Electronics plants that build medium-sized batches need a machine that takes small components from tape and sets them on circuit boards carrying fresh solder paste: an SMT pick and place machine. It stands in a line between a paste printer and a reflow oven, and one operator tends it from the front. Boards change several times a shift, so the operator must be able to change width and tapes quickly. Many tapes must stay loaded at once.

Buyers keep their present tape feeders. They stand at a pitch of 12 mm; each has a tongue made for a slot of 6 mm and a locating pin made for a hole of 4 mm. The room is at 15 to 35 °C.

| Need | Target or limit |
|---|---|
| Yearly volume | 600 machines |
| Closed enclosure with its handles and knobs, without screens, lamp or set-up aids hung outside | 1,400 mm along the line, 1,650 mm deep, 1,600 mm high |
| Mass without feeders | 1,400 kg at most |
| Boards | 60 x 60 to 450 x 400 mm, 0.8 to 3 mm thick, 6 mm bare along both carried edges |
| Line | boards carried at 900 ± 10 mm, front edge fixed |
| Signals to neighbouring machines | IPC-SMEMA-9851 |
| Components | 1.0 x 0.5 mm to 90 x 50 x 12 mm, up to 25 g |
| Placing rate, tapes loaded in the best order | 10,000 an hour |
| Placing accuracy | ± 0.05 mm |
| Tapes of 8 mm loaded at once | 80 |
| Supplies | three phases, 200 to 400 V; dry air at 0.5 MPa |
| Safety | no reach to moving parts while it runs |

## Design

**What the line and the tapes dictate**

Eighty feeders at 12 mm make a row 960 mm long, in a machine that may be only 1,400 mm wide. The rate leaves 3.6 s for every ten parts. The accuracy calls for a still board and a stiff path from board to nozzle.

| Choice | Taken | Rejected, and why |
|---|---|---|
| What moves | the head, on a beam over a still board | A sliding feeder carriage: 960 mm of feeders sliding their own length need 1,920 mm |
| Feeders | two banks in front, two behind | One row of 80: with 365 mm of head travel each way, all ten nozzles reach only 42 lanes, against 60 in two rows |
| Nozzles | ten | Four: about 8,700 parts an hour |
| Y drive | one ball screw over the right rail | Two screws: less yaw, but a second servo to keep in step |
| Base | hollow iron casting | Welded frame: at 600 kg in all, the 1,620 N peak of the Y drive shakes it at 2.7 m/s²; at 1,250 kg, 1.3 m/s² |

**How many nozzles**

From a rear feeder to the middle of a 400 mm board is 510 mm. Out and back at 1,500 mm/s takes 0.68 s. I allow 0.2 s for ramps and 0.09 s for one shared pick. Each placement takes 0.08 s for 40 mm down and up, plus 0.09 s allowed for the hop and settling. Ten nozzles then need 2.67 s a trip, or about 13,500 parts an hour. This is an estimate to be tested: it leaves out the spindles' ramps and the board changes, for which the 3.6 s leave 0.93 s a trip.

The nozzles stand 24 mm apart, two feeder lanes, so all ten can pick together from alternate lanes. One lane's pitch is too tight: the spindle bearing is 21 mm across and the motor winding 23.4 mm.

**Beam and frames**

Two arched iron frames bridge the conveyor and carry size 25 rails at 975 mm. The beam travels 930 mm in Y and the head 730 mm in X. The ground screws have leads of 25 and 20 mm, so 1,500 and 1,400 mm/s need 3,600 and 4,200 rpm, within the motors' 5,000.

The beam is a hollow extrusion with a trough in its front. The X screw lies in the trough between the two rails, close to the load it pushes.

**Ten spindles in 216 mm**

Each spindle has its own flat linear motor and 45 mm of stroke. A return spring replaces a brake: 0.062 N/mm x (137 − 82) mm = 3.4 N, against an estimated 2.7 N of moving weight, so a spindle should rise when power fails; the friction of its seal and guides is to be tested, and the motor's cogging worked out. A fixed pipe inside the hollow shaft brings vacuum without a moving hose.

Two motors turn the nozzles, five on each belt. The belt weaves between the pulleys, so neighbours turn opposite ways and each angle is set just before its part is placed.

**Seeing the parts**

Stopping over a fixed camera would lengthen every trip. Instead a small scan unit runs 240 mm under the row in 0.16 s while the head travels. Its light lies 7.5 mm below the raised tips, which limits part height; larger parts go to the fixed camera.

**Holding boards of any thickness**

The front conveyor side is fixed. The rear one moves on two linked lead screws. A 32 mm cylinder raises a table, which lifts two blades through the last 5 mm until the board's edges meet fixed lips at 905 mm. The board itself ends the stroke, so thickness needs no setting. At 0.45 MPa the cylinder gives 804 mm² x 0.45 = 362 N; the steel table weighs about 142 N.

**Making 600 a year**

| Pieces | Material | Process and what it asks |
|---|---|---|
| Base, Y frames | cast iron | sand cast, relieved, milled; drafted walls, 3 to 9 mm of stock on machined faces, windows in the base that also let its cores out |
| Beam, bank beds, guard bars | aluminium 6063-T6 | extruded, so one constant section; then milled or drilled |
| Head plate, spindle block, saddle, ball screw brackets | aluminium 6061-T6 | milled from plate or block; the ten spindle seats bored in one set-up |
| Nozzle shafts | stainless steel 420 | cut from tube, grooved, hardened, ground |
| Holders, nozzle bodies | stainless steel 303 | turned |
| Stator bridge | stainless steel 304 | cut from 20 mm flat bar, milled flat to 18 mm to keep the air gap even, drilled, tapped |
| Motor cores, 11 a machine | electrical steel | stamped laminations, bonded |
| Blades, lips, belt rails | stainless steel 304 | laser cut, flat |
| Most covers | steel DC01, mainly 2 mm | laser cut, bent, powder coated |
| Monitor bezels | ABS | moulded, 1° draft |
| Windows | antistatic polycarbonate | cut, draped hot |

Rails, ball screws, servos, ejectors, cameras, cylinders, switchgear and displays are bought. A tapped 4 kVA transformer brings every mains voltage to 200 V, so one set of drives serves all plants.

**Order of assembly**

1. Base on its feet, then transformer, electrical panels and cable bridge.
2. Lift table, conveyor, nozzle station and part camera.
3. Y frames and rails, then the Y screw and the beam.
4. The head, built on a bench and bolted to the saddle as one unit.
5. Drag chains, feeder banks and lower covers.
6. The welded housing, lowered from above; gantry cables and hose go in before the roof.
7. Hood, monitors, shelf and feeder stand; side panels last.

**Check against the brief**

| Target | Verdict |
|---|---|
| 600 a year | processes chosen for it; capacity to be tested |
| Enclosure | met: about 1,263 x 1,470 x 1,453 mm over screw heads, switch knob and hinges; the open hood rises to about 1,760 mm. The tunnels asked for below may add only 68 mm a side |
| 1,400 kg | met: 1,250 kg |
| Boards | width, clamping and bare edges met: sides open from 50 to 460 mm, blades are 510 mm long, clamping takes 0.4 to 4 mm; blades reach 5.25 mm in from the edge. Handing on missed for the shortest boards: the belts' level run ends 31 mm inside the side face, so a 60 mm board tips before the next machine holds it; smaller end pulleys must bring the run nearer the face, how near is to be worked out from the neighbour's gap, and the belt motors move inward |
| Line height, fixed edge | met: belts at 900 mm; the feet allow 16 mm down and more up |
| Neighbour signals | missed: no cable leads out to them; each end needs a socket to the standard, wired to the conveyor board |
| Smallest part | grip met: the common tip's bore of 0.8 mm is wider than a 0.5 mm part, so ten nozzles with a bore of 0.4 mm wait in the station; 0.126 mm² x 0.08 MPa = 0.01 N holds a part of a few milligrams. The bore leaves 0.05 mm on each side, so picking off centre is to be tested |
| Largest part | height met: a placed 12 mm part passes 5 mm under the scan unit. Grip to be tested: an 8 mm pad holds about 43 mm² x 0.08 MPa = 3.4 N. Whether the fixed camera, with its mouth of 70 mm, sees a 90 mm part in one view is also to be tested |
| 10,000 an hour | to be tested; estimate 13,500 |
| ± 0.05 mm | missed: a warm screw alone can exceed it until the scales asked for below are in; with them it is to be tested |
| 80 tapes | met: 96 lanes, once the blank over the rear bay is removed |
| Tending from the front | width takes 14 s at most, 410 mm at 30 mm/s. Tapes missed: 32 of 80 load from behind; whether the operator may walk round is to be asked of the buyers; if not, the front bay must be widened to take all 80, at the cost in reach given above |
| Present feeders | pitch of 12 mm, slot of 6 mm and hole of 4 mm met; their latch and plug are to be tried |
| 15 to 35 °C | not shown: the heat inside at 35 °C, with 1,100 W drawn and two 92 mm fans, is to be worked out |
| Supplies | air met, regulated to 0.45 MPa; 400 V met (6 A passes 4.2 kVA) but for the transformer's inrush, which may trip the 6 A breaker and is to be tested; 200 to 240 V missed: the transformer has the taps, but the 6 A breaker passes only 1.73 x 240 V x 6 A = 2.5 kVA even at 240 V. Full load takes 4,000 VA / (1.73 x 200 V) = 11.6 A at 200 V, so a machine for these voltages needs a larger breaker, with filter and wires to suit |
| No reach to moving parts | missed: a hand passes the conveyor opening in each side, 580 x 92 mm, which needs a tunnel; its length and height are to be worked out. Feeders pass under the guard bar, and the hood's lower edge hangs about 75 mm in front of it. A plain bar 20 mm high would leave about 50 mm open above it, so the bar rises to 988 mm and has a lip forward to that edge, 3 mm below it; at the rear a shorter lip ends 2 mm from the cover. Empty lanes stay open below the bar: 48 dummy feeders, which the model still lacks, must come with each machine to fill the front ones. The rear blank comes off only when the front lanes are full, and the dummies then fill the empty rear ones. Opening the hood cuts the axis drives; whether they stop before a hand arrives is to be worked out. The model that follows lacks the changes still asked for in this table and below it, and can't be released without them |

**Trade-offs and weak spots**

- This is no high-speed machine. Ten placing strokes, one after another, take 0.8 s, which caps it at 45,000 an hour before any travel.
- With one screw at the side, peak force yaws the beam: 1,620 N x 575 mm / (2 x 94 mm) is about 5 kN on each carriage, more with the head at the left. How far this turns the head aside is to be worked out.
- X and Y are measured at the motors. A Y screw 10 K warmer grows about 0.08 mm over the 730 mm from its fixed end to the nut when a nozzle is at the board's far edge; reading the board's marks corrects only part of that. The brief allows ± 0.05 mm, so a linear scale on each axis must report the true position; whether the drives accept one, where it sits and how its cable runs through the chains are to be worked out. At full speed both screws also run above the usual catalogue limit for whirl, so thicker screws or lower speeds are needed, to be worked out before release.
- The Z magnets pull on the stator bridge with an estimated 1.3 kN. Over its 270 mm span an 18 mm bar of aluminium would bend about 0.2 mm, out of an air gap of 0.5 mm. The bar is therefore of stainless steel, which isn't magnetic and is 193 / 69 = 2.8 times as stiff: it bends about 0.07 mm, and adds 1.2 kg to the head.
- All ten nozzles reach 60 of the 96 lanes; only some reach the outer 36.
- Support pins end 1.2 mm below the clamped board, so they limit sag rather than prevent it.
- The scan unit clears spare nozzles in the station by only 1 mm; their tolerances are to be added up, and the unit's floor thinned if they come to more.
- The front monitor stands 104 mm past the right side and the rear one as far past the left, both further when turned; the neighbouring machines must leave room.

design.py (build123d, millimetres) builds the pieces and their assembly, and ends with product, the parts list, where each made piece names the folder of its shop programs. Its other words: bodies: what moves as one, the first standing still; joins: how the copies of a body hold; joints: a tree, each at 0 in the pose drawn; stops: copies that meet at the end of a range; loops: pins that close a linkage; couples: gears, screws, belts and cables; followers: pushed along until they touch; springs: their two ends; order: each copy with the way it comes from, and how far; show: about six seconds of the product at work; yearly: how many are made in a year; spec: the ratings, loads, sizes and flows of such a product; drives: what moves each axis; tools: tool points with their payload; harnesses: wires and cables with their ends, holds and runs, cut to length. Part 1 of 7:

FILE: design.py
"""Single-beam SMT pick and place machine with ten nozzles. X runs along the board path, Y from front to back, Z up."""
import math
from collections import defaultdict
from contextlib import contextmanager
from dataclasses import dataclass, replace
from functools import cache, partial

from build123d import *


# ================================================================ Body

HALF_X, HALF_Y, HEIGHT = 627, 720, 1445
SKIRT_Z, SEAM_LOW, SEAM_HIGH = 130, 629, 635
BAY_X, BAY_Y, PILLAR_X, HOOD_X = 386, 670, 432, 430
SHEET, PANEL, PLATE, BOARD, LEAD_IN = 2, 3, 4, 1.6, 0.5
DECK_Z, LINE_Z = 740, 900
HEAD_X, HEAD_Y = 330, -200  # where the middle of the nozzle row stands
X_REACH, Y_REACH, Z_STROKE = 365, 465, 45
NOZZLES, NOZZLE_PITCH, LANES, LANE_PITCH = 10, 24, 24, 12

# ISO 261 coarse threads, ISO 273 holes, and the heads of ISO 4762 and ISO 7380: across, high, key.
PITCH = {3: 0.5, 4: 0.7, 5: 0.8, 6: 1, 8: 1.25, 12: 1.75, 30: 3.5}
CORE = {3: 2.5, 4: 3.3, 5: 4.2, 6: 5, 8: 6.8, 12: 10.2, 30: 26.5}
CLEAR = {3: 3.4, 4: 4.5, 5: 5.5, 6: 6.6, 8: 9, 12: 13.5}
COUNTERBORE = {3: 6, 4: 8, 5: 10, 6: 11, 8: 15}
HEADS = {"Cap": {3: (5.5, 3, 2.5), 4: (7, 4, 3), 5: (8.5, 5, 4), 6: (10, 6, 5), 8: (13, 8, 6), 12: (18, 12, 10)},
         "Button": {3: (5.7, 1.65, 2), 4: (7.6, 2.2, 2.5), 5: (9.5, 2.75, 3), 6: (10.5, 3.3, 4)}}
BEARINGS = {"686": (6, 13, 5, 8.2), "608": (8, 22, 7, 12.5), "6002": (15, 32, 9, 20.4)}  # ISO 15: bore, outside, width, inner ring
GRIP, PILOT_PLAY, NUT_PLAY = 0.02, 0.03, 0.04  # interference of a press fit, and the play of spigots

STEEL, DC01, ZINCED, IRON = "mild steel S235", "steel DC01", "galvanised steel DX51D", "cast iron"
ALU, PROFILE, BRASS, ACETAL = "aluminium 6061-T6", "aluminium 6063-T6", "brass C360", "acetal (POM)"
STAINLESS, FREE_STAINLESS, HARD_STAINLESS, BALL_STEEL = "stainless steel 304", "stainless steel 303", "stainless steel 420", "bearing steel 100Cr6"
WHITE, BLACK, CHARCOAL, BLUE, GREY = "#e9e9ec paint", "#2a2727 paint", "#3b393e paint", "#27348b paint", "#8d9094 paint"

# ================================================================ Sketches and features

ADD, CUT, KEEP = Mode.ADD, Mode.SUBTRACT, Mode.INTERSECT
SIDES, HERE, BOTH = (-1, 1), Location(), (Location(), Rot(0, 0, 180))
WAYS = {sign + axis: Vector(*(s * (axis == a) for a in "XYZ")) for axis in "XYZ" for sign, s in (("+", 1), ("-", -1))}
FACING = {"+Z": Rot(0, 0, 0), "-Z": Rot(180, 0, 0), "+X": Rot(0, 90, 0), "-X": Rot(0, -90, 0), "+Y": Rot(-90, 0, 0), "-Y": Rot(90, 0, 0)}


def pm(half, at=0):
    return at - half, at + half


def row(count, pitch, at=0):
    return [at + (k - (count - 1) / 2) * pitch for k in range(count)]


def grid(*values):
    """Every combination of the coordinates given."""
    points = [()]
    for value in values:
        points = [(*p, v) for p in points for v in (value if isinstance(value, (tuple, list)) else [value])]
    return points


def polar(radius, angle, at=(0, 0)):
    return at[0] + radius * math.cos(math.radians(angle)), at[1] + radius * math.sin(math.radians(angle))


def oblong(us, vs, r=0):
    return [(us[0], vs[0], r), (us[1], vs[0], r), (us[1], vs[1], r), (us[0], vs[1], r)]


def hexagon(across):
    return [polar(across / math.sqrt(3), 60 * k) for k in range(6)]


def plane(axis, at):
    """The sketch plane across an axis: (y, z) for X, (x, z) for Y, (x, y) for Z."""
    return {"X": Plane.YZ.offset(at), "Y": Plane.XZ.offset(-at), "Z": Plane.XY.offset(at)}[axis]


def sketch(corners):
    """A face through corners (u, v) or (u, v, radius)."""
    points, runs = [Vector(c[0], c[1]) for c in corners], []
    for k, (corner, p) in enumerate(zip(corners, points)):
        a, b = (points[k - 1] - p).normalized(), (points[(k + 1) % len(points)] - p).normalized()
        r, half = corner[2] if len(corner) > 2 else 0, math.radians(a.get_angle(b)) / 2
        runs.append([p + a * (r / math.tan(half)), p + (a + b).normalized() * (r / math.sin(half) - r), p + b * (r / math.tan(half))] if r else [p])
    edges = []
    for run, onward in zip(runs, runs[1:] + runs[:1]):
        edges += [Edge.make_three_point_arc(*run)] if len(run) == 3 else []
        edges += [Edge.make_line(run[-1], onward[0])] if (run[-1] - onward[0]).length > 1e-6 else []
    return Face(Wire(edges))


def arc_slot(centre, radius, angles, wide):
    with BuildSketch() as slot:
        SlotArc(Edge.make_circle(radius, Plane((*centre, 0)), *angles), wide)
    return slot.face()


def prisms(axis, outlines, span, mode=ADD):
    faces = [plane(axis, min(span)) * (c if isinstance(c, Face) else sketch(c)) for c in outlines]
    extrude(faces, max(span) - min(span), dir=WAYS["+" + axis], mode=mode)


def prism(axis, corners, span, mode=ADD):
    prisms(axis, [corners], span, mode)


def block(xs, ys, zs, mode=ADD):
    prism("Z", oblong(xs, ys), zs, mode)


def rods(axis, places, d, span, mode=ADD):
    prisms(axis, [Pos(u, v) * Face(Wire.make_circle(d / 2)) for u, v in places], span, mode)


def holes(axis, places, d, span):
    rods(axis, places, d, span, CUT)


def disc(d, zs, mode=ADD):
    rods("Z", [(0, 0)], d, zs, mode)


def turned(profile, mode=ADD):
    """A revolve about Z through (diameter, z) or (diameter, z, radius)."""
    revolve(Plane.XZ * sketch([(d / 2, *rest) for d, *rest in profile]), Axis.Z, mode=mode)


def drafted(axis, corners, span, angle=1, mode=ADD):
    """An extrusion that narrows from the first level to the second."""
    face, way = plane(axis, span[0]) * sketch(corners), WAYS["+" + axis] * (span[1] - span[0])
    add(Solid.extrude_taper(face if face.normal_at().dot(way) > 0 else plane(axis, span[0]) * sketch(corners[::-1]), way, angle), mode=mode)


def beside(path, by, t=SHEET):
    """The line at a distance to the left of a sheet's right face; a bend without a radius has one thickness inside."""
    points, line = [Vector(c[0], c[1]) for c in path], []
    for k, (corner, p) in enumerate(zip(path, points)):
        a, b = ((points[j + 1] - points[j]).normalized() for j in (max(k - 1, 0), min(k, len(points) - 2)))
        turn, q = a.cross(b).Z, p + Vector(-a.Y - b.Y, a.X + b.X) * (by / (1 + a.dot(b)))
        radius = corner[2] if len(corner) > 2 else t * (1 + (turn > 0))
        line.append((q.X, q.Y, radius - by * math.copysign(1, turn) if abs(turn) > 1e-6 else 0))
    return line


def folded(axis, path, span, t=SHEET, mode=ADD):
    """Bent sheet that lies to the left of a path."""
    prism(axis, beside(path, 0, t) + beside(path, t, t)[::-1], span, mode)


def belt_loop(axis, wheels, t, span):
    """A closed belt round wheels (u, v, radius), anticlockwise; a wheel on its back has a negative radius."""
    def side(off):
        circles = [(Vector(u, v), r + math.copysign(t / 2, r) + off) for u, v, r in wheels]
        normals = [(b - a).normalized().rotate(Axis.Z, -math.degrees(math.acos((ra - rb) / (b - a).length))) for (a, ra), (b, rb) in zip(circles, circles[1:] + circles[:1])]
        edges = []
        for k, ((centre, r), (onward, r2)) in enumerate(zip(circles, circles[1:] + circles[:1])):
            come, go = normals[k - 1], normals[k]
            wrap = math.degrees(math.atan2(come.cross(go).Z, come.dot(go))) % math.copysign(360, r)
            edges += [Edge.make_three_point_arc(*(centre + n * r for n in (come, come.rotate(Axis.Z, wrap / 2), go))), Edge.make_line(centre + go * r, onward + go * r2)]
        return Wire(edges)
    prism(axis, Face(side(t / 2), [side(-t / 2)]), span)


def thread(male, d, start, end, pitch=None):
    start, end = ([0, 0, p] if isinstance(p, (int, float)) else [round(v, 3) for v in p] for p in (start, end))
    return {"male": male, "d": d, "pitch": pitch or PITCH[d], "from": start, "to": end}


@dataclass(frozen=True)
class Screws:
    """A pattern of screws. A seat lies under the head, and grip is what the screw passes before its thread."""
    d: int
    length: float
    grip: float
    seats: tuple
    head: str

    def at(self, *places):
        return replace(self, seats=tuple(place * seat for place in places for seat in self.seats))

    def bore(self, d, low, high):
        add([Solid.make_cylinder(d / 2, high - low, Plane(seat * Pos(0, 0, low))) for seat in self.seats], mode=CUT)

    def clear(self, sunk=0):
        self.bore(CLEAR[self.d], -self.grip, 0)
        if sunk:
            self.bore(COUNTERBORE[self.d], 0, sunk)

    def tap(self, through=0):
        deep = self.grip + through if through else self.length + 1 + (self.d > 5)
        self.bore(self.d, -deep, -self.grip)
        if not through:
            self.bore(CORE[self.d], -deep - 3 * PITCH[self.d], -deep)

    def threads(self):
        return [thread(False, self.d, *((seat * Pos(0, 0, -z)).position for z in (self.grip, self.length + 0.6))) for seat in self.seats]

    def sockets(self):
        """The tapped holes of a bought unit."""
        self.bore(self.d, -self.length - 0.6, -self.grip)


def screws(d, length, grip, way, points, head="Cap"):
    """way: where the heads look."""
    return Screws(d, length, grip, tuple(Pos(*p) * FACING[way] for p in points), head)


buttons = partial(screws, head="Button")
PIECES, MAKERS = {}, {}


def listed(name, entry, *args):
    def register(maker):
        PIECES[name], MAKERS[name] = entry, cache(partial(maker, *args))
        return maker
    return register


def made(name, material, finish, *args, **more):
    """Lists a made piece; args go to its function."""
    return listed(name, {"folder": name.lower().replace(" ", "_").replace("-", "_"), "material": material, "finish": finish, **more}, *args)


def bought(name, sold_as, grams, material, finish, *args, **more):
    return listed(name, {"bought": sold_as, "grams": grams, "material": material, "finish": finish, **more}, *args)


# ================================================================ Standard parts

def make_screw(head, d, length):
    across, high, key = HEADS[head][d]
    crown = [(across, 0.9 * high), (0.9 * across, high)] if head == "Cap" else [(across, 0.15 * high), (0.9 * across, 0.4 * high), (0.45 * across, high)]
    with BuildPart() as p:
        turned([(0, -length), (0.77 * d, -length), (d, 0.12 * d - length), (d, 0), (across, 0), *crown, (0, high)])
        prism("Z", hexagon(key), (0.45 * high, high), CUT)
    return p.part


def make_ring(bore, outside, high):
    with BuildPart() as p:
        turned([(bore, 0), (outside, 0), (outside, high), (bore, high)])
    return p.part


def make_nut(d, across, high):
    with BuildPart() as p:
        prism("Z", hexagon(across), (0, high))
        disc(d, (0, high), CUT)
    return p.part


def make_o_ring(bore, cord):
    with BuildPart() as p:
        Torus((bore + cord) / 2, cord / 2)
    return p.part


def make_shoulder_screw(length, stud):
    with BuildPart() as p:
        turned([(0, -stud), (5, -stud), (5, 0), (5.95, 0), (5.95, length), (10, length), (10, length + 3), (0, length + 3)])
        prism("Z", hexagon(3), (length + 1, length + 3), CUT)
    return p.part


BUFFER_D, BUFFER = 16, 10


@bought("Buffer", "rubber buffer 16 x 10, stud M5 x 4", 5, "rubber PU", "black rubber", threads=[thread(True, 5, 0, -4)])
def make_buffer():
    with BuildPart() as p:
        turned([(0, -4), (5, -4), (5, 0), (BUFFER_D, 0), (BUFFER_D, BUFFER, 2), (0, BUFFER)])
    return p.part


def studs(way, points, length=4):
    """The seats of buffers and shoulder screws."""
    return screws(5, length, 0, way, points)


@listed("Set screw", {"bought": "ISO4026 M3x5"})
def make_set_screw():
    with BuildPart() as p:
        turned([(0, -5), (2.3, -5), (3, -4.64), (3, 0), (0, 0)])
        prism("Z", hexagon(1.5), (-2, 0), CUT)
    return p.part


GROMMET_HOLE = 25


@bought("Grommet", "rubber grommet 20, for a hole of 25 in sheet of 2", 3, "rubber", "black rubber")
def make_grommet():
    with BuildPart() as p:
        turned([(20, 2), (31, 2, 1), (31, 0), (GROMMET_HOLE, 0), (GROMMET_HOLE, -SHEET), (27, -SHEET), (GROMMET_HOLE, -SHEET - 2), (20, -SHEET - 2)])
    return p.part


for size, (bore, outside, width, inner) in BEARINGS.items():
    listed(f"Bearing {size} inner", {"bought": "BEARING " + size}, bore, inner, width)(make_ring)
    listed(f"Bearing {size} outer", {"bought": "BEARING " + size}, inner + 0.1, outside, width)(make_ring)
for length, stud in ((2.5, 3), (7, 4), (13, 4), (19, 4)):
    bought(f"Shoulder screw {length}", f"low-head shoulder screw 6 x {length}, M5 x {stud}", 4, "alloy steel 42CrMo4", "blackened steel", length, stud, threads=[thread(True, 5, 0, -stud)])(make_shoulder_screw)
for d, across in ((16, 20), (22, 28), (25, 32)):
    bought(f"Panel nut M{d}", f"panel nut M{d} x 1.5", d - 12, BRASS, "nickel", d, across, 4, threads=[thread(False, d, 0, 4, 1.5)])(make_nut)
bought("Spacer M3", "spacer sleeve 3.2 x 6 x 6", 1, BRASS, "nickel", 3.2, 6, 6)(make_ring)
for length in (6, 12):
    bought(f"Strut spacer {length}", f"spacer sleeve 6.1 x 10 x {length}", 3, BRASS, "nickel", 6.1, 10, length)(make_ring)


@dataclass(frozen=True)
class Guide:
    """A profile rail to ISO 12090 and its carriage; the rail lies on z = 0, along x."""
    size: int
    wide: float
    high: float
    top: float
    gap: float
    carriage: tuple
    holes: tuple
    d: int
    seat: float
    length: int

    def rail_screws(self, long, pitch=60):
        return screws(self.d, self.length, self.seat, "+Z", grid(row(int((long - 12) // pitch) + 1, pitch), 0, self.seat))

    def carriage_screws(self, length, grip):
        return screws(self.d, length, grip, "+Z", grid(pm(self.holes[0] / 2), pm(self.holes[1] / 2), self.top + grip))

    def section(self, play=0):
        w, waist, h = self.wide / 2 + play, 0.37 * self.wide + play, self.high
        half = [(w, -play), (w, 0.35 * h), (waist, 0.47 * h), (waist, 0.63 * h), (w, 0.75 * h), (w, h + play)]
        return half + [(-y, z) for y, z in half[::-1]]


GUIDE_9 = Guide(9, 9, 6.5, 10, 2, (40, 20), (16, 15, 2.5), 3, 3, 8)
GUIDE_15 = Guide(15, 15, 15, 28, 4.3, (61, 34), (26, 26, 5), 4, 10, 20)
GUIDE_25 = Guide(25, 23, 22, 40, 5.5, (84, 48), (35, 35, 8), 6, 13, 25)


def make_rail(guide, long, pitch=60):
    with BuildPart() as p:
        prism("X", guide.section(), pm(long / 2))
        guide.rail_screws(long, pitch).clear(guide.high)
    return p.part


def make_carriage(guide):
    with BuildPart() as p:
        prism("X", oblong(pm(guide.carriage[1] / 2), (guide.gap, guide.top), 0.5), pm(0.35 * guide.carriage[0]))
        prism("X", oblong(pm(guide.carriage[1] / 2 - 0.5), (guide.gap, guide.top - 0.5), 0.5), pm(guide.carriage[0] / 2))  # end caps with wipers
        prism("X", guide.section(0.03), pm(guide.carriage[0]), CUT)
        guide.carriage_screws(guide.holes[2], 0).sockets()
    return p.part


for guide, grams in ((GUIDE_9, 26), (GUIDE_15, 180), (GUIDE_25, 510)):
    bought(f"Carriage {guide.size}", f"profile rail carriage {guide.size}, recirculating balls, with wipers and grease port", grams, BALL_STEEL, "steel", guide,
           threads=guide.carriage_screws(guide.holes[2], 0).threads())(make_carriage)


def make_board(half_x, half_y, pattern):
    with BuildPart() as p:
        prism("Z", oblong(pm(half_x), pm(half_y), 2), (0, BOARD))
        pattern.bore(3.2, -50, 50)
    return p.part


def make_case(xs, ys, zs, r=2):
    """The outside of a boxed unit."""
    with BuildPart() as p:
        prism("Z", oblong(xs, ys, r), zs)
    return p.part


# ================================================================ Screw drives

@dataclass(frozen=True)
class Drive:
    """A ball screw along x, its shoulder at the origin; its motor lies behind, and its brackets stand at z = -high."""
    axis: str
    d: int
    long: int
    high: int
    half: int
    frame: int
    spigot: int
    circle: int
    shaft: tuple
    body: int
    watts: int
    nut: tuple  # DIN 69051: body, length, flange, its thickness and flats, bolt circle, screws

    @property
    def motor_screws(self):
        return screws(5, 16, 7, "-X", [(MOTOR_FACE - 7, *polar(self.circle / 2, a)) for a in row(4, 90)])

    @property
    def foot_screws(self):
        return screws(6, 20, 10, "+Z", grid((-80, -48), pm(30), 10 - self.high))

    @property
    def end_screws(self):
        return screws(6, 20, 10, "+Z", grid(self.long + END_PLATE / 2, pm(30), 10 - self.high))

    @property
    def nut_screws(self):
        flange, circle, d = self.nut[3], self.nut[5], self.nut[6]
        return screws(d, 20 + 5 * (d > 5), flange, "-X", [(-flange, *polar(circle / 2, a)) for a in (30, 150, 210, 330)])


MOTOR_FACE, MOTOR_WALL, BEARING_WALL, END_PLATE, JOURNAL, DRIVE_END, COUPLING_X = -104, 12, (-35, -15), 16, 15, 12, (-90, -46)
MOTOR_PLUGS = ((40, -10), (11, 10))  # power and encoder, from the back
SUPPORT_PILOT = 40  # support unit FK15
SUPPORT_SCREWS = screws(5, 20, 9, "+X", [(-6, *polar(25, a)) for a in row(4, 90)])
X_DRIVE = Drive("X", 20, 830, 33, 38, 60, 50, 70, (14, 30), 100, 400, (39, 47, 62, 10, 46, 50, 5))
Y_DRIVE = Drive("Y", 25, 1125, 105, 43, 80, 70, 90, (19, 35), 115, 750, (47, 57, 74, 12, 56, 60, 6))
ALONG_X = FACING["+X"]
FRAME_X, FRAME_HALF, FRAME_Y, FRAME_TOP = 575, 50, (-560, 714), 975
FOOT_Z = (FRAME_TOP + GUIDE_25.top, 1040)
BUFFER_Z = sum(FOOT_Z) / 2 - FRAME_TOP - Y_DRIVE.high
Y_BUFFERS = studs("+X", [(BEARING_WALL[1], 0, BUFFER_Z)]), studs("-X", [(Y_DRIVE.long, 0, BUFFER_Z)])


def on_axis(d, xs, mode=ADD):
    rods("X", [(0, 0)], d, xs, mode)


def make_drive_bracket(drive):
    top, floor, inner = drive.frame / 2, 10 - drive.high, MOTOR_FACE + MOTOR_WALL
    with BuildPart() as p:
        prism("Y", [(MOTOR_FACE, -drive.high), (BEARING_WALL[1], -drive.high), (BEARING_WALL[1], 30), (BEARING_WALL[0], 30), (BEARING_WALL[0], floor, 6.5), (inner, floor, 6.5),
                    (inner, top), (MOTOR_FACE, top)], pm(drive.half))
        on_axis(drive.spigot + PILOT_PLAY, (MOTOR_FACE, inner + 7), CUT)
        on_axis(SUPPORT_PILOT + PILOT_PLAY, (BEARING_WALL[0] - 7, BEARING_WALL[1]), CUT)
        drive.motor_screws.tap(MOTOR_WALL)
        SUPPORT_SCREWS.tap()
        drive.foot_screws.clear()
        if drive is Y_DRIVE:
            Y_BUFFERS[0].tap()
    return p.part


def pedestal(high, top):
    """A column with two ears."""
    half = [(38, -high), (38, 10 - high), (21, 10 - high, 3.2), (21, top)]
    return half + [(-y, *rest) for y, *rest in half[::-1]]


def make_end_bracket(drive):
    with BuildPart() as p:
        prism("X", pedestal(drive.high, 22), (drive.long, drive.long + END_PLATE))
        on_axis(BEARINGS["6002"][1] - GRIP, (drive.long, drive.long + END_PLATE), CUT)
        drive.end_screws.clear()
        if drive is Y_DRIVE:
            Y_BUFFERS[1].tap()
    return p.part


def make_ball_screw(drive):
    with BuildPart() as p:
        on_axis(drive.d, (0, drive.long + 2))
        on_axis(JOURNAL, (-42, drive.long + 14))
        on_axis(DRIVE_END, (-62, -42))
    return p.part


def make_ball_nut(drive):
    body, long, flange, thick, flats = drive.nut[:5]
    with BuildPart() as p:
        on_axis(flange, (-thick, 0))
        block((-thick, 0), pm(flange), pm(flats / 2), KEEP)
        on_axis(body, (0, long - thick))
        on_axis(drive.d + 0.1, pm(long), CUT)
        drive.nut_screws.clear()
    return p.part


def make_servo_case(drive):
    half, back = drive.frame / 2, MOTOR_FACE - drive.body
    with BuildPart() as p:
        prism("X", oblong(pm(half), pm(half), 4), (back + 22, MOTOR_FACE))
        prism("X", oblong(pm(half - 2), pm(half - 2), 10), (back, back + 22))  # encoder cover
        on_axis(drive.spigot, (MOTOR_FACE, MOTOR_FACE + 3))
        drive.motor_screws.bore(13, 0, drive.body)
        drive.motor_screws.clear()
        on_axis(drive.shaft[0] + 0.1, (MOTOR_FACE - 40, MOTOR_FACE + 3), CUT)
        prisms("Z", [oblong(pm(10, back + x), pm(7, y), 2) for x, y in MOTOR_PLUGS], (half - 4, half + 10))
    return p.part


def make_servo_shaft(drive):
    with BuildPart() as p:
        on_axis(drive.shaft[0], (MOTOR_FACE - 39.9, MOTOR_FACE + drive.shaft[1]))
    return p.part


def make_coupling(drive):
    middle = sum(COUPLING_X) / 2
    with BuildPart() as p:
        on_axis(34, COUPLING_X)
        for end, s in zip(COUPLING_X, SIDES):
            on_axis(40, (end, middle + 8 * s))
        on_axis(drive.shaft[0], (COUPLING_X[0], middle), CUT)
        on_axis(DRIVE_END, (middle, COUPLING_X[1]), CUT)
    return p.part


@bought("Screw support", "fixed screw support FK15, paired angular contact bearings", 330, "steel C45", "blackened steel")
def make_screw_support():
    with BuildPart() as p:
        prism("X", oblong(pm(26), pm(26), 6), (BEARING_WALL[1], -0.5))
        on_axis(SUPPORT_PILOT, (-33.5, BEARING_WALL[1]))
        on_axis(22.1, (-34, 0), CUT)
        SUPPORT_SCREWS.clear(6)
    return p.part


@bought("Support rings", "fixed screw support FK15, paired angular contact bearings", 70, BALL_STEEL, "steel")
def make_support_rings():
    with BuildPart() as p:
        on_axis(22, (-34, 0))
        on_axis(JOURNAL, (-34, 0), CUT)
    return p.part


bought("Screw lock nut", "precision lock nut M15 x 1", 20, "steel C45", "blackened steel", JOURNAL, 24, 8, threads=[thread(False, JOURNAL, 0, 8, 1)])(make_nut)
for drive, screw_grams, nut_grams, motor_grams, shaft_grams in ((X_DRIVE, 2050, 350, 1250, 85), (Y_DRIVE, 4200, 600, 2450, 165)):
    unit, servo = f"ball screw and nut {drive.d} x {drive.d}, ground C5, thread {drive.long} long", f"AC servo motor {drive.frame} flange, 200 V {drive.watts} W, up to 5000 rpm, absolute encoder"
    made(drive.axis + " drive bracket", ALU, "aluminium", drive)(make_drive_bracket)
    made(drive.axis + " end bracket", ALU, "aluminium", drive)(make_end_bracket)
    bought(drive.axis + " screw", unit, screw_grams, BALL_STEEL, "steel", drive, threads=[thread(True, JOURNAL, (-42, 0, 0), (-32, 0, 0), 1)])(make_ball_screw)
    bought(drive.axis + " nut", unit, nut_grams, BALL_STEEL, "steel", drive)(make_ball_nut)
    bought(drive.axis + " motor case", servo, motor_grams, ALU, "black paint", drive)(make_servo_case)
    bought(drive.axis + " motor shaft", servo, shaft_grams, "steel C45", "steel", drive)(make_servo_shaft)
    bought(drive.axis + " coupling", f"bellows coupling 10 N m, 40 x 44, clamp hubs {drive.shaft[0]} and {DRIVE_END}", 90, ALU, "aluminium", drive)(make_coupling)

# ================================================================ Gantry; on the beam, y counts from the nozzle row

BEAM_X, BEAM_Y, BEAM_Z = (-612, 530), (130, 220), (FOOT_Z[1], 1200)
X_RAIL_Z, X_RAIL, X_SCREW_Y, X_SCREW_Z, TROUGH_Z = (1060, 1180), 970, 135, 1120, (1080, 1160)
WEB_Y, SADDLE_Y = X_SCREW_Y + X_DRIVE.high, (90, BEAM_Y[0] - GUIDE_15.top)
Y_RAIL, Y_RAIL_AT, FOOT_Y, Y_NUT_Y = 1120, 123, (30, 220), (150, 200)
ARCH_Y, ARCH_Z, SOLE_Z, FRAME_WINDOWS = (-330, 290), 925, 765, ((-535, -355), (315, 615))
BEAM_AT, HEAD_AT = Pos(0, HEAD_Y, 0), Pos(HEAD_X, HEAD_Y, 0)
Y_DRIVE_AT = Pos(0, FOOT_Y[0] - Y_REACH - BUFFER - BEARING_WALL[1], FRAME_TOP + Y_DRIVE.high) * Rot(0, 0, 90)
X_DRIVE_AT = Pos(-400, X_SCREW_Y, X_SCREW_Z) * FACING["-Y"]
X_NUT_AT = Pos(0, X_SCREW_Y, X_SCREW_Z) * FACING["-Y"]
Y_NUT_AT = Pos(FRAME_X, Y_NUT_Y[0], FRAME_TOP + Y_DRIVE.high) * Rot(0, 0, 90)
FRAMES = [Pos(x, 0, 0) for x in pm(FRAME_X)]
Y_RAIL_PLACE = Pos(0, Y_RAIL_AT, FRAME_TOP) * Rot(0, 0, 90)
Y_CARRIAGES = [Pos(0, y, FRAME_TOP) * Rot(0, 0, 90) for y in (76, 170)]
X_RAILS = [Pos(0, BEAM_Y[0], z) * FACING["-Y"] for z in X_RAIL_Z]
X_CARRIAGES = [Pos(x, 0, 0) * rail for rail in X_RAILS for x in pm(90)]
X_STOP = X_REACH + 90 + GUIDE_15.carriage[0] / 2 + BUFFER
X_STOPS = [Pos(s * X_STOP, BEAM_Y[0], X_RAIL_Z[1]) * Rot(0, 90 - 90 * s, 0) for s in SIDES]
POSTS = [Y_DRIVE_AT, Y_DRIVE_AT * Pos(Y_DRIVE.long + BEARING_WALL[1], 0, 0) * Rot(0, 0, 180)]

CHAIN_R, CHAIN_HIGH, CHAIN_WIDE, CHAIN_END = 55, 23, 68, 30
CHAIN_LOOP = 2 * CHAIN_R + CHAIN_HIGH
TRAY_Z, X_CHAIN_Y, Y_CHAIN_END, DUCT_X = 1212, 175, 110, (-490, -90)
X_CHAIN_AT = Pos(0, X_CHAIN_Y, BEAM_Z[1])
Y_CHAIN_AT = Pos(-FRAME_X, Y_CHAIN_END, TRAY_Z + SHEET) * Rot(0, 0, -90)
X_CARRIER_Z, Y_CARRIER_Z = BEAM_Z[1] + CHAIN_LOOP, TRAY_Z + SHEET + CHAIN_LOOP

FRAME_BOLTS = screws(12, 45, SOLE_Z - DECK_Z, "+Z", grid(0, (-495, -395, 355, 575), SOLE_Z))
SIDE_SCREWS = buttons(6, 12, 3, "+X", grid(HALF_X + 1, (-345, 305), (654, 951)))
LEFT_SIDE_SCREWS = buttons(6, 12, 3, "-X", grid(-HALF_X - 1, (-345, 305), (654, 951)))
Y_CARRIAGE_SCREWS = GUIDE_25.carriage_screws(25, 18).at(*Y_CARRIAGES).at(*FRAMES)
X_CARRIAGE_SCREWS = GUIDE_15.carriage_screws(12, 7.5).at(*X_CARRIAGES)
BEAM_BOLTS = screws(8, 35, FOOT_Z[1] - FOOT_Z[0], "-Z", grid((-500, -455, 455, 500), (160, 200), FOOT_Z[0]))
Y_BLOCK_SCREWS = screws(6, 70, 60, "+Z", grid(pm(33, FRAME_X), (176, 191), FOOT_Z[1] + 60))
X_BLOCK_SCREWS = screws(5, 16, 6.5, "-Y", grid((8, 32), SADDLE_Y[1] - 6.5, pm(27, X_SCREW_Z)))
X_STOP_SCREWS = screws(5, 35, 24, "-Y", grid(14, -24, pm(8)))
HEAD_SCREWS = screws(6, 20, 12, "+Y", grid(pm(96), SADDLE_Y[1], (1028, 1255)))
CHAIN_SCREWS = buttons(4, 8, 3, "+Z", grid(-CHAIN_END / 2, pm(22), 3))
TOW_SCREWS = CHAIN_SCREWS.at(Pos(0, 0, CHAIN_LOOP) * FACING["-Z"])
DUCT_SCREWS = buttons(4, 8, SHEET, "+Z", grid((DUCT_X[0] + 30, DUCT_X[1] - 30), X_CHAIN_Y - 20, BEAM_Z[1] + SHEET))
TRAY_SCREWS = buttons(4, 10, SHEET, "+Z", grid(Y_DRIVE.long + 7, pm(12), TRAY_Z + SHEET - FRAME_TOP - Y_DRIVE.high))
X_CARRIER_SCREWS = screws(4, 10, PANEL, "+Y", grid((-65, -25), SADDLE_Y[1] + PANEL, 1285))
Y_CARRIER_SCREWS = screws(4, 10, PANEL, "+Z", grid(-508, (153, 166), BEAM_Z[1] + PANEL))
STOCK = 4  # on the machined faces of castings


def cast_y_frame():
    sole, top, half = DECK_Z - STOCK, FRAME_TOP + STOCK, FRAME_HALF + STOCK
    outline = [(FRAME_Y[0], sole, 4), (ARCH_Y[0], sole, 4), (ARCH_Y[0], ARCH_Z, 20), (ARCH_Y[1], ARCH_Z, 20), (ARCH_Y[1], sole, 4), (640, sole, 4), (640, ARCH_Z - 20, 40),
               (FRAME_Y[1], ARCH_Z + 15, 6), (FRAME_Y[1], top, 4), (FRAME_Y[0], top, 4)]
    with BuildPart() as p:
        for s in SIDES:
            drafted("X", outline, (0, s * half))
        for s, ys in grid(SIDES, list(FRAME_WINDOWS)):
            drafted("X", oblong(ys, (SOLE_Z + 2, ARCH_Z), 18), (s * half, 0), 1.5, CUT)
    return p.part


def bolt_seat(seat):
    return oblong(pm(18, seat.position.Y), (SOLE_Z, SOLE_Z + 30), 8)


@made("Y frame", IRON, BLACK)
def make_y_frame():
    with BuildPart() as p:
        add(cast_y_frame())
        block(pm(FRAME_HALF), pm(HALF_Y), (DECK_Z, FRAME_TOP), KEEP)
        prisms("X", [bolt_seat(seat) for seat in FRAME_BOLTS.seats], pm(FRAME_HALF), CUT)
        FRAME_BOLTS.clear()
        GUIDE_25.rail_screws(Y_RAIL).at(Y_RAIL_PLACE).tap()
        Y_DRIVE.foot_screws.at(Y_DRIVE_AT).tap()
        Y_DRIVE.end_screws.at(*POSTS).tap()
        SIDE_SCREWS.at(FRAMES[0]).tap()
        LEFT_SIDE_SCREWS.at(FRAMES[1]).tap()
    return p.part


@made("Left beam foot", ALU, "aluminium", -1)
@made("Right beam foot", ALU, "aluminium", 1)
def make_beam_foot(side):
    outline = [(532, FOOT_Y[0], 4), (618, FOOT_Y[0], 4), (618, FOOT_Y[1], 4), (438, FOOT_Y[1], 4), (438, BEAM_Y[0], 4), (532, BEAM_Y[0], 9)]
    with BuildPart() as p:
        prism("Z", [(side * x, y, r) for x, y, r in outline], FOOT_Z)
        Y_CARRIAGE_SCREWS.clear(7)
        BEAM_BOLTS.clear()
        if side > 0:
            Y_BLOCK_SCREWS.tap()
    return p.part


def beam_section(stock=0):
    """The extrusion's outline and its hollow."""
    (front, back), (low, high) = BEAM_Y, BEAM_Z
    outline = [(front - stock, low - stock), (back, low - stock), (back, high), (front - stock, high), (front - stock, TROUGH_Z[1]), (WEB_Y - stock, TROUGH_Z[1]),
               (WEB_Y - stock, TROUGH_Z[0]), (front - stock, TROUGH_Z[0])]
    return outline, [(front + 16, low + 12), (back - 7, low + 12), (back - 7, high - 9), (front + 16, high - 9), (front + 16, TROUGH_Z[1] + 7), (WEB_Y + 12, TROUGH_Z[1] + 7),
                     (WEB_Y + 12, TROUGH_Z[0] - 7), (front + 16, TROUGH_Z[0] - 7)]


@made("X beam", PROFILE, "black anodised")
def make_x_beam():
    with BuildPart() as p:
        prism("X", beam_section()[0], BEAM_X)
        prism("X", beam_section()[1], BEAM_X, CUT)
        GUIDE_15.rail_screws(X_RAIL).at(*X_RAILS).tap()
        X_STOP_SCREWS.at(*X_STOPS).tap(16)
        for pattern in (BEAM_BOLTS, X_DRIVE.foot_screws.at(X_DRIVE_AT), X_DRIVE.end_screws.at(X_DRIVE_AT)):
            pattern.tap(12)
        for pattern in (CHAIN_SCREWS.at(X_CHAIN_AT), DUCT_SCREWS, Y_CARRIER_SCREWS):
            pattern.tap(9)
    return p.part


@made("Y nut block", ALU, "aluminium")
def make_y_nut_block():
    with BuildPart() as p:
        block(pm(41, FRAME_X), Y_NUT_Y, (FOOT_Z[1], FOOT_Z[1] + 72))
        holes("Y", [(FRAME_X, Y_NUT_AT.position.Z)], Y_DRIVE.nut[0] + NUT_PLAY, Y_NUT_Y)
        Y_DRIVE.nut_screws.at(Y_NUT_AT).tap()
        Y_BLOCK_SCREWS.clear(12)
    return p.part


@made("X nut block", ALU, "aluminium")
def make_x_nut_block():
    with BuildPart() as p:
        block((0, 40), (SADDLE_Y[1], X_SCREW_Y + 26), pm(34, X_SCREW_Z))
        holes("X", [(X_SCREW_Y, X_SCREW_Z)], X_DRIVE.nut[0] + NUT_PLAY, (0, 40))
        X_DRIVE.nut_screws.at(X_NUT_AT).tap()
        X_BLOCK_SCREWS.tap()
    return p.part


X_BUFFER = studs("-X", [(0, -17, 0)])


@made("X buffer block", ALU, "aluminium")
def make_x_buffer_block():
    with BuildPart() as p:
        block((0, 24), (-24, 0), pm(18))
        X_STOP_SCREWS.clear()
        X_BUFFER.tap()
    return p.part


@made("X saddle", ALU, "black anodised")
def make_x_saddle():
    with BuildPart() as p:
        prism("Y", oblong(pm(118), (1018, 1298), 8), SADDLE_Y)
        X_CARRIAGE_SCREWS.clear(4.5)
        X_BLOCK_SCREWS.clear(5.5)
        HEAD_SCREWS.clear()
        X_CARRIER_SCREWS.tap(12)
    return p.part


@made("Tray post", ALU, "black anodised")
def make_tray_post():
    with BuildPart() as p:
        prism("X", pedestal(Y_DRIVE.high, TRAY_Z - FRAME_TOP - Y_DRIVE.high), (Y_DRIVE.long, Y_DRIVE.long + END_PLATE))
        Y_DRIVE.end_screws.clear()
        Y_BUFFERS[1].tap()
        TRAY_SCREWS.tap()
    return p.part


def tie_slots(axis, places, span, across=0):
    """Two slots for a cable tie at each place, side by side along u (0) or v (1)."""
    slots = [oblong(pm(2, u + s * 6), pm(3, v), 1) if across == 0 else oblong(pm(3, u), pm(2, v + s * 6), 1) for u, v in places for s in SIDES]
    prisms(axis, slots, span, CUT)


TRAY_TIES, DUCT_TIES = (560, 200), (-330, -150)


@made("Y chain tray", DC01, BLACK)
def make_y_chain_tray():
    (left, right), ends = pm(41, -FRAME_X), [(post * Pos(Y_DRIVE.long + 14, 0, 0)).position.Y for post in POSTS]
    with BuildPart() as p:
        folded("Y", [(left, TRAY_Z + 22), (left, TRAY_Z), (right, TRAY_Z), (right, TRAY_Z + 22)], ends)
        TRAY_SCREWS.at(*POSTS).at(FRAMES[0]).clear()
        CHAIN_SCREWS.at(Y_CHAIN_AT).tap(SHEET)
        tie_slots("Z", grid(-FRAME_X, TRAY_TIES), pm(SHEET, TRAY_Z))
    return p.part


@made("Beam duct", DC01, GREY)
def make_beam_duct():
    (front, back), z = pm(34, X_CHAIN_Y), BEAM_Z[1]
    with BuildPart() as p:
        folded("X", [(front, z + 22), (front, z), (back, z), (back, z + 22)], DUCT_X)
        DUCT_SCREWS.clear()
    return p.part


@made("X chain carrier", DC01, BLACK)
def make_x_chain_carrier():
    with BuildPart() as p:
        folded("X", [(SADDLE_Y[1] + PANEL, 1272), (SADDLE_Y[1] + PANEL, X_CARRIER_Z), (X_CHAIN_Y + CHAIN_WIDE / 2, X_CARRIER_Z)], (-80, 0), PANEL)
        X_CARRIER_SCREWS.clear()
        TOW_SCREWS.at(X_CHAIN_AT).tap(PANEL)
        tie_slots("Z", [(-60, X_CHAIN_Y)], pm(PANEL, X_CARRIER_Z), 1)
    return p.part


@made("Y chain carrier", DC01, BLACK)
def make_y_chain_carrier():
    with BuildPart() as p:
        folded("Y", [(-FRAME_X - CHAIN_WIDE / 2, Y_CARRIER_Z), (-526, Y_CARRIER_Z), (-526, BEAM_Z[1]), (-498, BEAM_Z[1])], (86, 174), PANEL)
        block(pm(30, -510), (80, 140), pm(15, BEAM_Z[1]), CUT)
        tie_slots("X", [(101, 1240)], pm(PANEL, -526))
        Y_CARRIER_SCREWS.clear()
        TOW_SCREWS.at(Y_CHAIN_AT).tap(PANEL)
        tie_slots("Z", [(-FRAME_X, 150)], pm(PANEL, Y_CARRIER_Z))
    return p.part


def make_drag_chain(reach, moved, towed):
    """The fixed end lies at the origin, and the loop toward +x. The lower run rests; the loop and the upper run are towed."""
    bend, middle = (reach + 20 + moved) / 2, CHAIN_LOOP / 2

    def band(inset):
        outer, inner, low, high = middle - inset, middle - CHAIN_HIGH + inset, inset, CHAIN_LOOP - inset
        return [(0, low), (bend + outer, low, outer), (bend + outer, high, outer), (moved, high), (moved, middle + inner), (bend + inner, middle + inner, inner),
                (bend + inner, middle - inner, inner), (0, middle - inner)]
    with BuildPart() as p:
        prism("Y", band(0), pm(CHAIN_WIDE / 2))
        prism("Y", band(2.5), pm(CHAIN_WIDE / 2 - 5.5), CUT)
        gaps = [oblong((x - 16, x), pm(CHAIN_WIDE / 2 - 5.5)) for x in range(int(bend) - 8, int(min(0, moved)) + 24, -31)]
        prisms("Z", gaps, (0, CHAIN_LOOP), CUT)
        block((-CHAIN_END, 0), pm(CHAIN_WIDE / 2), (0, 3))
        block((moved - CHAIN_END, moved), pm(CHAIN_WIDE / 2), (CHAIN_LOOP - 3, CHAIN_LOOP))
        CHAIN_SCREWS.clear()
        TOW_SCREWS.at(Pos(moved, 0, 0)).clear()
        block(pm(2 * reach), pm(CHAIN_WIDE), (0, CHAIN_HIGH + 0.3 * towed), CUT if towed else KEEP)
    return p.part


for axis, reach, moved, weights in (("X", X_REACH, HEAD_X, (205, 125)), ("Y", Y_REACH, -HEAD_Y, (200, 190))):
    for towed, name in enumerate((" chain", " chain loop")):
        bought(axis + name, f"drag chain 18 x 57 inside, R 55, travel {2 * reach}", weights[towed], "PA6-GF30", "black plastic", reach, moved, towed)(make_drag_chain)
bought("X rail", f"profile rail 15 x {X_RAIL}", 1400, BALL_STEEL, "steel", GUIDE_15, X_RAIL)(make_rail)
bought("Y rail", f"profile rail 25 x {Y_RAIL}", 3600, BALL_STEEL, "steel", GUIDE_25, Y_RAIL)(make_rail)

# ================================================================ Head; x and y count from the middle of the nozzle row

NOZZLE_X = row(NOZZLES, NOZZLE_PITCH)
SPINDLES = [Pos(x, 0, 0) for x in NOZZLE_X]
TIP_Z, HOLDER_Z, CLIP_Z, SEAL_Z, SHAFT_Z, COLLAR_Z = 945, (959, 978), 961.8, 964.3, (968, 1127), (1110, 1114)
SHAFT_D, SHAFT_BORE, SPLINE_BALL, SPLINE_AT, PIPE_D, PIPE_WALL, PIPE_Z = 6, 3, 2, 3.5, 2.5, 0.3, (1068, 1143)
SHANK_D, SHANK_GROOVE, NOZZLE_STEP, NOZZLE_RIM, HOLDER_BORE = 7, 5.5, 10, (9.5, 11), 7.15  # nozzle 7 in nozzle holder 7
CLIP_WIRE, CLIP_R, CLIP_LEG, CLIP_BEND, CLIP_TIP, CLIP_SLOT, CLIP_FLOOR, SEAL_GROOVE = 0.8, 3.15, 5, 1.6, 60, 0.9, 2.7, (8.7, 1.3)
BLOCK_X, BLOCK_Y, BLOCK_Z, LEDGE_Y, LEDGE_Z, SLEEVE_D = 158, (-16, 96), (986, 1016), -76, 1010, 21
PULLEY_D, PULLEY_Z, R_MOTOR_Y, R_PILOT, R_SLIDE = 17.3, (1017, 1028), -48, 30, 1.5
PLATE_X, PLATE_Y, PLATE_TOP, WALL_X, WALL_Y, WALL_Z = 148, (80, SADDLE_Y[0]), 1336, (135, 145), -44, (1130, 1245)
SLIDER_HALF, SLIDER_Y, SLIDER_Z, ARM_HIGH = 9, (63, PLATE_Y[0] - GUIDE_9.top), (COLLAR_Z[1], 1322), 12
Z_MOTOR_Z, Z_RAIL, Z_RAIL_Z, YOKE, MAGNET, AIR_GAP = 1188, 100, 1210, 3, 3, 0.5
TOOTH, TOOTH_PITCH, CORE_BACK, CORE_HIGH, STACK = 6, 16, 6, 20, 14
CORE_RISE = YOKE + MAGNET + AIR_GAP + CORE_HIGH
BRIDGE_Y = (SLIDER_Y[0] - CORE_RISE - 18, SLIDER_Y[0] - CORE_RISE)
MANIFOLD_Y, MANIFOLD_Z, GALLERY, GALLERY_D, GALLERY_END, INLET_X, INLET_HIGH = (-38, 14), (1135, 1160), (-20, 1144), 5, -131, -126, 70
SCAN_PARK, SCAN_STROKE, SCAN_RAIL, SCAN_RAIL_Y, SCAN_MOTOR_Y, SCAN_Z, SCAN_EYES = -130, 240, 280, 38, 72, (922, 936), (930, 945)
MARK_Y, MARK_HOLE, SCAN_LOOM_HOLE = -52, 22, (-132, 1040)

R_MOTORS = [Pos(x, R_MOTOR_Y, LEDGE_Z) for x in (NOZZLE_X[2], NOZZLE_X[7])]
Z_RAIL_AT = Pos(0, SLIDER_Y[1], Z_RAIL_Z) * FACING["+Y"] * Rot(0, 0, 90)
Z_CARRIAGE_AT = Pos(0, 0, Z_MOTOR_Z - Z_RAIL_Z) * Z_RAIL_AT
Z_YOKE_AT = Pos(0, SLIDER_Y[0], Z_RAIL_Z) * FACING["-Y"] * Rot(0, 0, 90)
Z_CORE_AT = Pos(0, BRIDGE_Y[1], Z_MOTOR_Z) * FACING["+Y"] * Rot(0, 0, 90)
Z_SCALE = Pos(0, SLIDER_Y[0], 1295) * FACING["-Y"] * Rot(0, 0, 90)
Z_STOPS = [Pos(0, 0, SLIDER_Z[0] - Z_STROKE), Pos(0, 0, SLIDER_Z[1]) * Rot(0, 180, 0)]
ENCODER_BOARD = Pos(0, PLATE_Y[0] - 20, 1294.5) * FACING["-Y"]
HEAD_BOARD = Pos(0, WALL_Y - 6, 1190) * FACING["-Y"]
SCAN_AT = Pos(SCAN_PARK, 0, 0)
SCAN_CARRIAGE = Pos(0, SCAN_RAIL_Y, BLOCK_Z[0]) * FACING["-Z"]
SCAN_RAIL_AT = Pos(SCAN_PARK + SCAN_STROKE / 2, 0, 0) * SCAN_CARRIAGE
SCAN_YOKE_AT = Pos(0, SCAN_MOTOR_Y - SCAN_RAIL_Y, 0) * SCAN_RAIL_AT
SCAN_CORE_AT = Pos(0, SCAN_MOTOR_Y, BLOCK_Z[0] - CORE_RISE)

BLOCK_SCREWS = screws(5, 35, 24, "-Z", grid((-132, -48, 48, 132), sum(PLATE_Y) / 2, BLOCK_Z[1] - 24))
WALL_SCREWS = screws(4, 16, 5.5, "+Y", grid(0, PLATE_Y[0] + 5.5, (1140, 1188, 1235)))
WALLS = [Pos(x, 0, 0) for x in pm(sum(WALL_X) / 2)]
BAR_PLACES = [(sum(BRIDGE_Y) / 2, z) for z in pm(18, Z_MOTOR_Z)] + [(y, 1147) for y in (-32, 6)]
BAR_SCREWS = [screws(4, 16, 10, way, [(s * WALL_X[1], y, z) for y, z in BAR_PLACES]) for s, way in zip(SIDES, ("-X", "+X"))]
Z_CARRIAGE_SCREWS = GUIDE_9.carriage_screws(8, 5.5).at(Z_CARRIAGE_AT).at(*SPINDLES)
ARM_SCREWS = screws(3, 12, 3.5, "+Y", grid(pm(4.5), SLIDER_Y[0] + 3.5, SLIDER_Z[0] + ARM_HIGH / 2))
Z_CORE_SCREWS = screws(3, 20, 14.5, "-Z", grid(pm(TOOTH_PITCH), 0, -14.5))
Z_STOP_SCREWS = screws(4, 16, 5.5, "+Y", grid(pm(96), PLATE_Y[0] + 5.5, -7))
R_MOTOR_SCREWS = screws(3, 10, BLOCK_Z[1] - LEDGE_Z, "+Z", [(*polar(23, a), BLOCK_Z[1] - LEDGE_Z) for a in (45, 225)])
MARK_SCREWS = screws(3, 10, BLOCK_Z[1] - LEDGE_Z, "-Z", [(s * 11, MARK_Y + s * 11, LEDGE_Z) for s in SIDES])
EJECTOR_SCREWS = screws(3, 10, 5, "+Z", grid(0, (-33, 10), MANIFOLD_Z[1] + 5))
HEAD_BOARD_SCREWS = screws(3, 12, 6 + BOARD, "+Z", grid(pm(sum(WALL_X) / 2), pm(41), BOARD))
ENCODER_SCREWS = screws(3, 30, 20 + BOARD, "+Z", grid(pm(127), pm(26), BOARD))
SCAN_SCREWS = GUIDE_9.carriage_screws(20, 17.5).at(SCAN_CARRIAGE)
SCAN_STOPS = screws(4, 8, 0, "-Z", grid(pm(SCAN_RAIL / 2 + 3.5, SCAN_RAIL_AT.position.X), SCAN_RAIL_Y + 7, BLOCK_Z[0]))
RETURN_SPRING = {"wire": 0.6, "outer": 8.5, "active_coils": 42, "free_length": 137, "fitted_length": COLLAR_Z[0] - PULLEY_Z[1]}
NOZZLE_SPRING = {"wire": 0.3, "outer": 3.2, "active_coils": 7, "free_length": 8, "fitted_length": 6}  # 1 N, the placing force
WINDING = {"turns": 200, "wire": 0.4, "amps": 1}


def slotted(at, d, travel):
    """A slot along v."""
    return oblong(pm(d / 2, at[0]), pm(d / 2 + travel, at[1]), d / 2)


@made("Spindle block", ALU, "black anodised")
def make_spindle_block():
    half = [(BLOCK_X, BLOCK_Y[1], 4), (BLOCK_X, BLOCK_Y[0], 4), (90, BLOCK_Y[0], 9), (90, LEDGE_Y, 6)]
    with BuildPart() as p:
        prism("Z", half + [(-x, y, r) for x, y, r in half[::-1]], BLOCK_Z)
        block(pm(BLOCK_X), (LEDGE_Y, BLOCK_Y[0]), (BLOCK_Z[0], LEDGE_Z), CUT)
        holes("Z", grid(NOZZLE_X, 0), SLEEVE_D - GRIP, BLOCK_Z)
        holes("Z", [(0, MARK_Y)], MARK_HOLE, BLOCK_Z)
        prisms("Z", [slotted(tuple(m.position), R_PILOT + 0.4, R_SLIDE) for m in R_MOTORS], BLOCK_Z, CUT)  # the motors slide to tension their belts
        prisms("Z", [slotted(tuple(s.position), CLEAR[3], R_SLIDE) for s in R_MOTOR_SCREWS.at(*R_MOTORS).seats], BLOCK_Z, CUT)
        BLOCK_SCREWS.clear(6)
        MARK_SCREWS.clear()
        GUIDE_9.rail_screws(SCAN_RAIL, 40).at(SCAN_RAIL_AT).tap()
        SCAN_STOPS.tap()
    return p.part


@made("Head plate", ALU, "black anodised")
def make_head_plate():
    with BuildPart() as p:
        block(pm(PLATE_X), PLATE_Y, (BLOCK_Z[1], PLATE_TOP))
        holes("Y", [SCAN_LOOM_HOLE], 20, PLATE_Y)
        Z_CARRIAGE_SCREWS.clear(4.5)
        WALL_SCREWS.at(*WALLS).clear(4.5)
        Z_STOP_SCREWS.at(*Z_STOPS).clear(4.5)
        for pattern in (HEAD_SCREWS, ENCODER_SCREWS.at(ENCODER_BOARD)):
            pattern.tap(10)
        BLOCK_SCREWS.tap()
    return p.part


@made("Head wall", ALU, "black anodised")
def make_head_wall():
    with BuildPart() as p:
        block(pm(5), (WALL_Y, PLATE_Y[0]), WALL_Z)
        holes("X", BAR_PLACES, CLEAR[4], pm(5))
        WALL_SCREWS.tap()
        HEAD_BOARD_SCREWS.at(WALLS[0] * HEAD_BOARD).tap()
    return p.part


@made("Stator bridge", STAINLESS, "stainless steel")
def make_stator_bridge():
    with BuildPart() as p:
        block(pm(WALL_X[0]), BRIDGE_Y, pm(25, Z_MOTOR_Z))
        Z_CORE_SCREWS.at(Z_CORE_AT).at(*SPINDLES).clear(3.5)
        for pattern in BAR_SCREWS:
            pattern.tap()
    return p.part


@made("Manifold", ALU, "aluminium")
def make_manifold():
    with BuildPart() as p:
        block(pm(WALL_X[0]), MANIFOLD_Y, MANIFOLD_Z)
        holes("X", [GALLERY], GALLERY_D, (GALLERY_END, WALL_X[0]))
        holes("X", [GALLERY], 6, (WALL_X[0] - 8, WALL_X[0]))
        holes("Z", [(INLET_X, GALLERY[0])], CORE[8], (GALLERY[1] - 1, MANIFOLD_Z[1]))
        holes("Z", [(INLET_X, GALLERY[0])], 8, (MANIFOLD_Z[1] - 8, MANIFOLD_Z[1]))
        holes("Z", grid(NOZZLE_X, GALLERY[0]), 3.5, (GALLERY[1], MANIFOLD_Z[1]))
        holes("Z", grid(NOZZLE_X, 0), PIPE_D + 0.1, MANIFOLD_Z)
        for pattern in (EJECTOR_SCREWS.at(*SPINDLES), *BAR_SCREWS):
            pattern.tap()
    return p.part


@bought("Gallery plug", "screw plug M6 x 6, with thread seal", 1, BRASS, "nickel", threads=[thread(True, 6, 0, -6)])
def make_gallery_plug():
    with BuildPart() as p:
        disc(6, (-6, 0))
        prism("Z", hexagon(3), (-3, 0), CUT)
    return p.part


@bought("Head air fitting", "push-in fitting M8 for hose 6, with long stem", 45, BRASS, "nickel", threads=[thread(True, 8, 0, -6)])
def make_air_fitting():
    with BuildPart() as p:
        turned([(4, -6), (8, -6), (8, 0), (12, 0), (12, INLET_HIGH), (4, INLET_HIGH)])
    return p.part

@bought("Ejector", "vacuum ejector unit 16 wide, 24 V 1 W, with supply and blow valves, filter, pressure sensor and base gasket", 60, "PBT-GF30", "grey plastic")
def make_ejector():
    z = MANIFOLD_Z[1]
    with BuildPart() as p:
        block(pm(8), (-37, 14), (z, z + 5))
        prism("Z", oblong(pm(8), (-28, 6), 1), (z + 5, z + 55))
        holes("Z", grid(0, (0, GALLERY[0])), 2.5, (z, z + 12))
        holes("Y", [(0, z + 11)], 3, (GALLERY[0] - 2, 2))
        EJECTOR_SCREWS.clear()
    return p.part


made("Air pipe", STAINLESS, "stainless steel", PIPE_D - 2 * PIPE_WALL, PIPE_D, PIPE_Z[1] - PIPE_Z[0])(make_ring)  # the spindle slides and turns on it
made("Return spring", "spring steel", "steel", RETURN_SPRING["outer"] - 2 * RETURN_SPRING["wire"], RETURN_SPRING["outer"], RETURN_SPRING["fitted_length"])(make_ring)
made("Nozzle spring", "spring steel", "steel", NOZZLE_SPRING["outer"] - 2 * NOZZLE_SPRING["wire"], NOZZLE_SPRING["outer"], NOZZLE_SPRING["fitted_length"])(make_ring)
made("Nozzle plug", FREE_STAINLESS, "stainless steel", 1.5, 3.5 + GRIP, 2)(make_ring)
listed("Pipe seal", {"bought": "ORING 2.5x1"}, 2.5, 1)(make_o_ring)
listed("Nozzle seal", {"bought": "ORING 7x1"}, 7, 1)(make_o_ring)
SPLINE_UNIT = "rotary ball spline nut 6 in its two-row ball bearing, 21 x 42"
bought("Spline bearing", SPLINE_UNIT, 30, BALL_STEEL, "steel", 14.1, SLEEVE_D, BLOCK_Z[1] - BLOCK_Z[0])(make_ring)
bought("Spindle pulley", "timing pulley GT2, 28 teeth, bore 12", 4, ALU, "aluminium", 12, PULLEY_D, PULLEY_Z[1] - PULLEY_Z[0])(make_ring)
bought("Long spacer", "spacer sleeve 3.2 x 6 x 20", 3, BRASS, "nickel", 3.2, 6, 20)(make_ring)


@bought("Spline nut", SPLINE_UNIT, 25, BALL_STEEL, "steel")
def make_spline_nut():
    low, high = BLOCK_Z
    with BuildPart() as p:
        turned([(SHAFT_D + 0.06, low), (14, low), (14, high + 0.1), (16, high + 0.1), (16, PULLEY_Z[0]), (12, PULLEY_Z[0]), (12, PULLEY_Z[1]), (SHAFT_D + 0.06, PULLEY_Z[1])])
        rods("Z", grid(pm(SPLINE_AT), 0), SPLINE_BALL - 0.06, BLOCK_Z)  # the rows of balls
    return p.part


@made("Nozzle shaft", HARD_STAINLESS, "stainless steel")
def make_nozzle_shaft():
    with BuildPart() as p:
        disc(SHAFT_D, SHAFT_Z)
        disc(SHAFT_BORE, SHAFT_Z, CUT)
        holes("Z", grid(pm(SPLINE_AT), 0), SPLINE_BALL, SHAFT_Z)
    return p.part


@made("Spring collar", FREE_STAINLESS, "stainless steel")
def make_spring_collar():
    low, high = COLLAR_Z
    with BuildPart() as p:
        turned([(SHAFT_D - GRIP, low), (10, low), (10, high - 1), (8, high - 1), (8, high), (SHAFT_D - GRIP, high)])
    return p.part
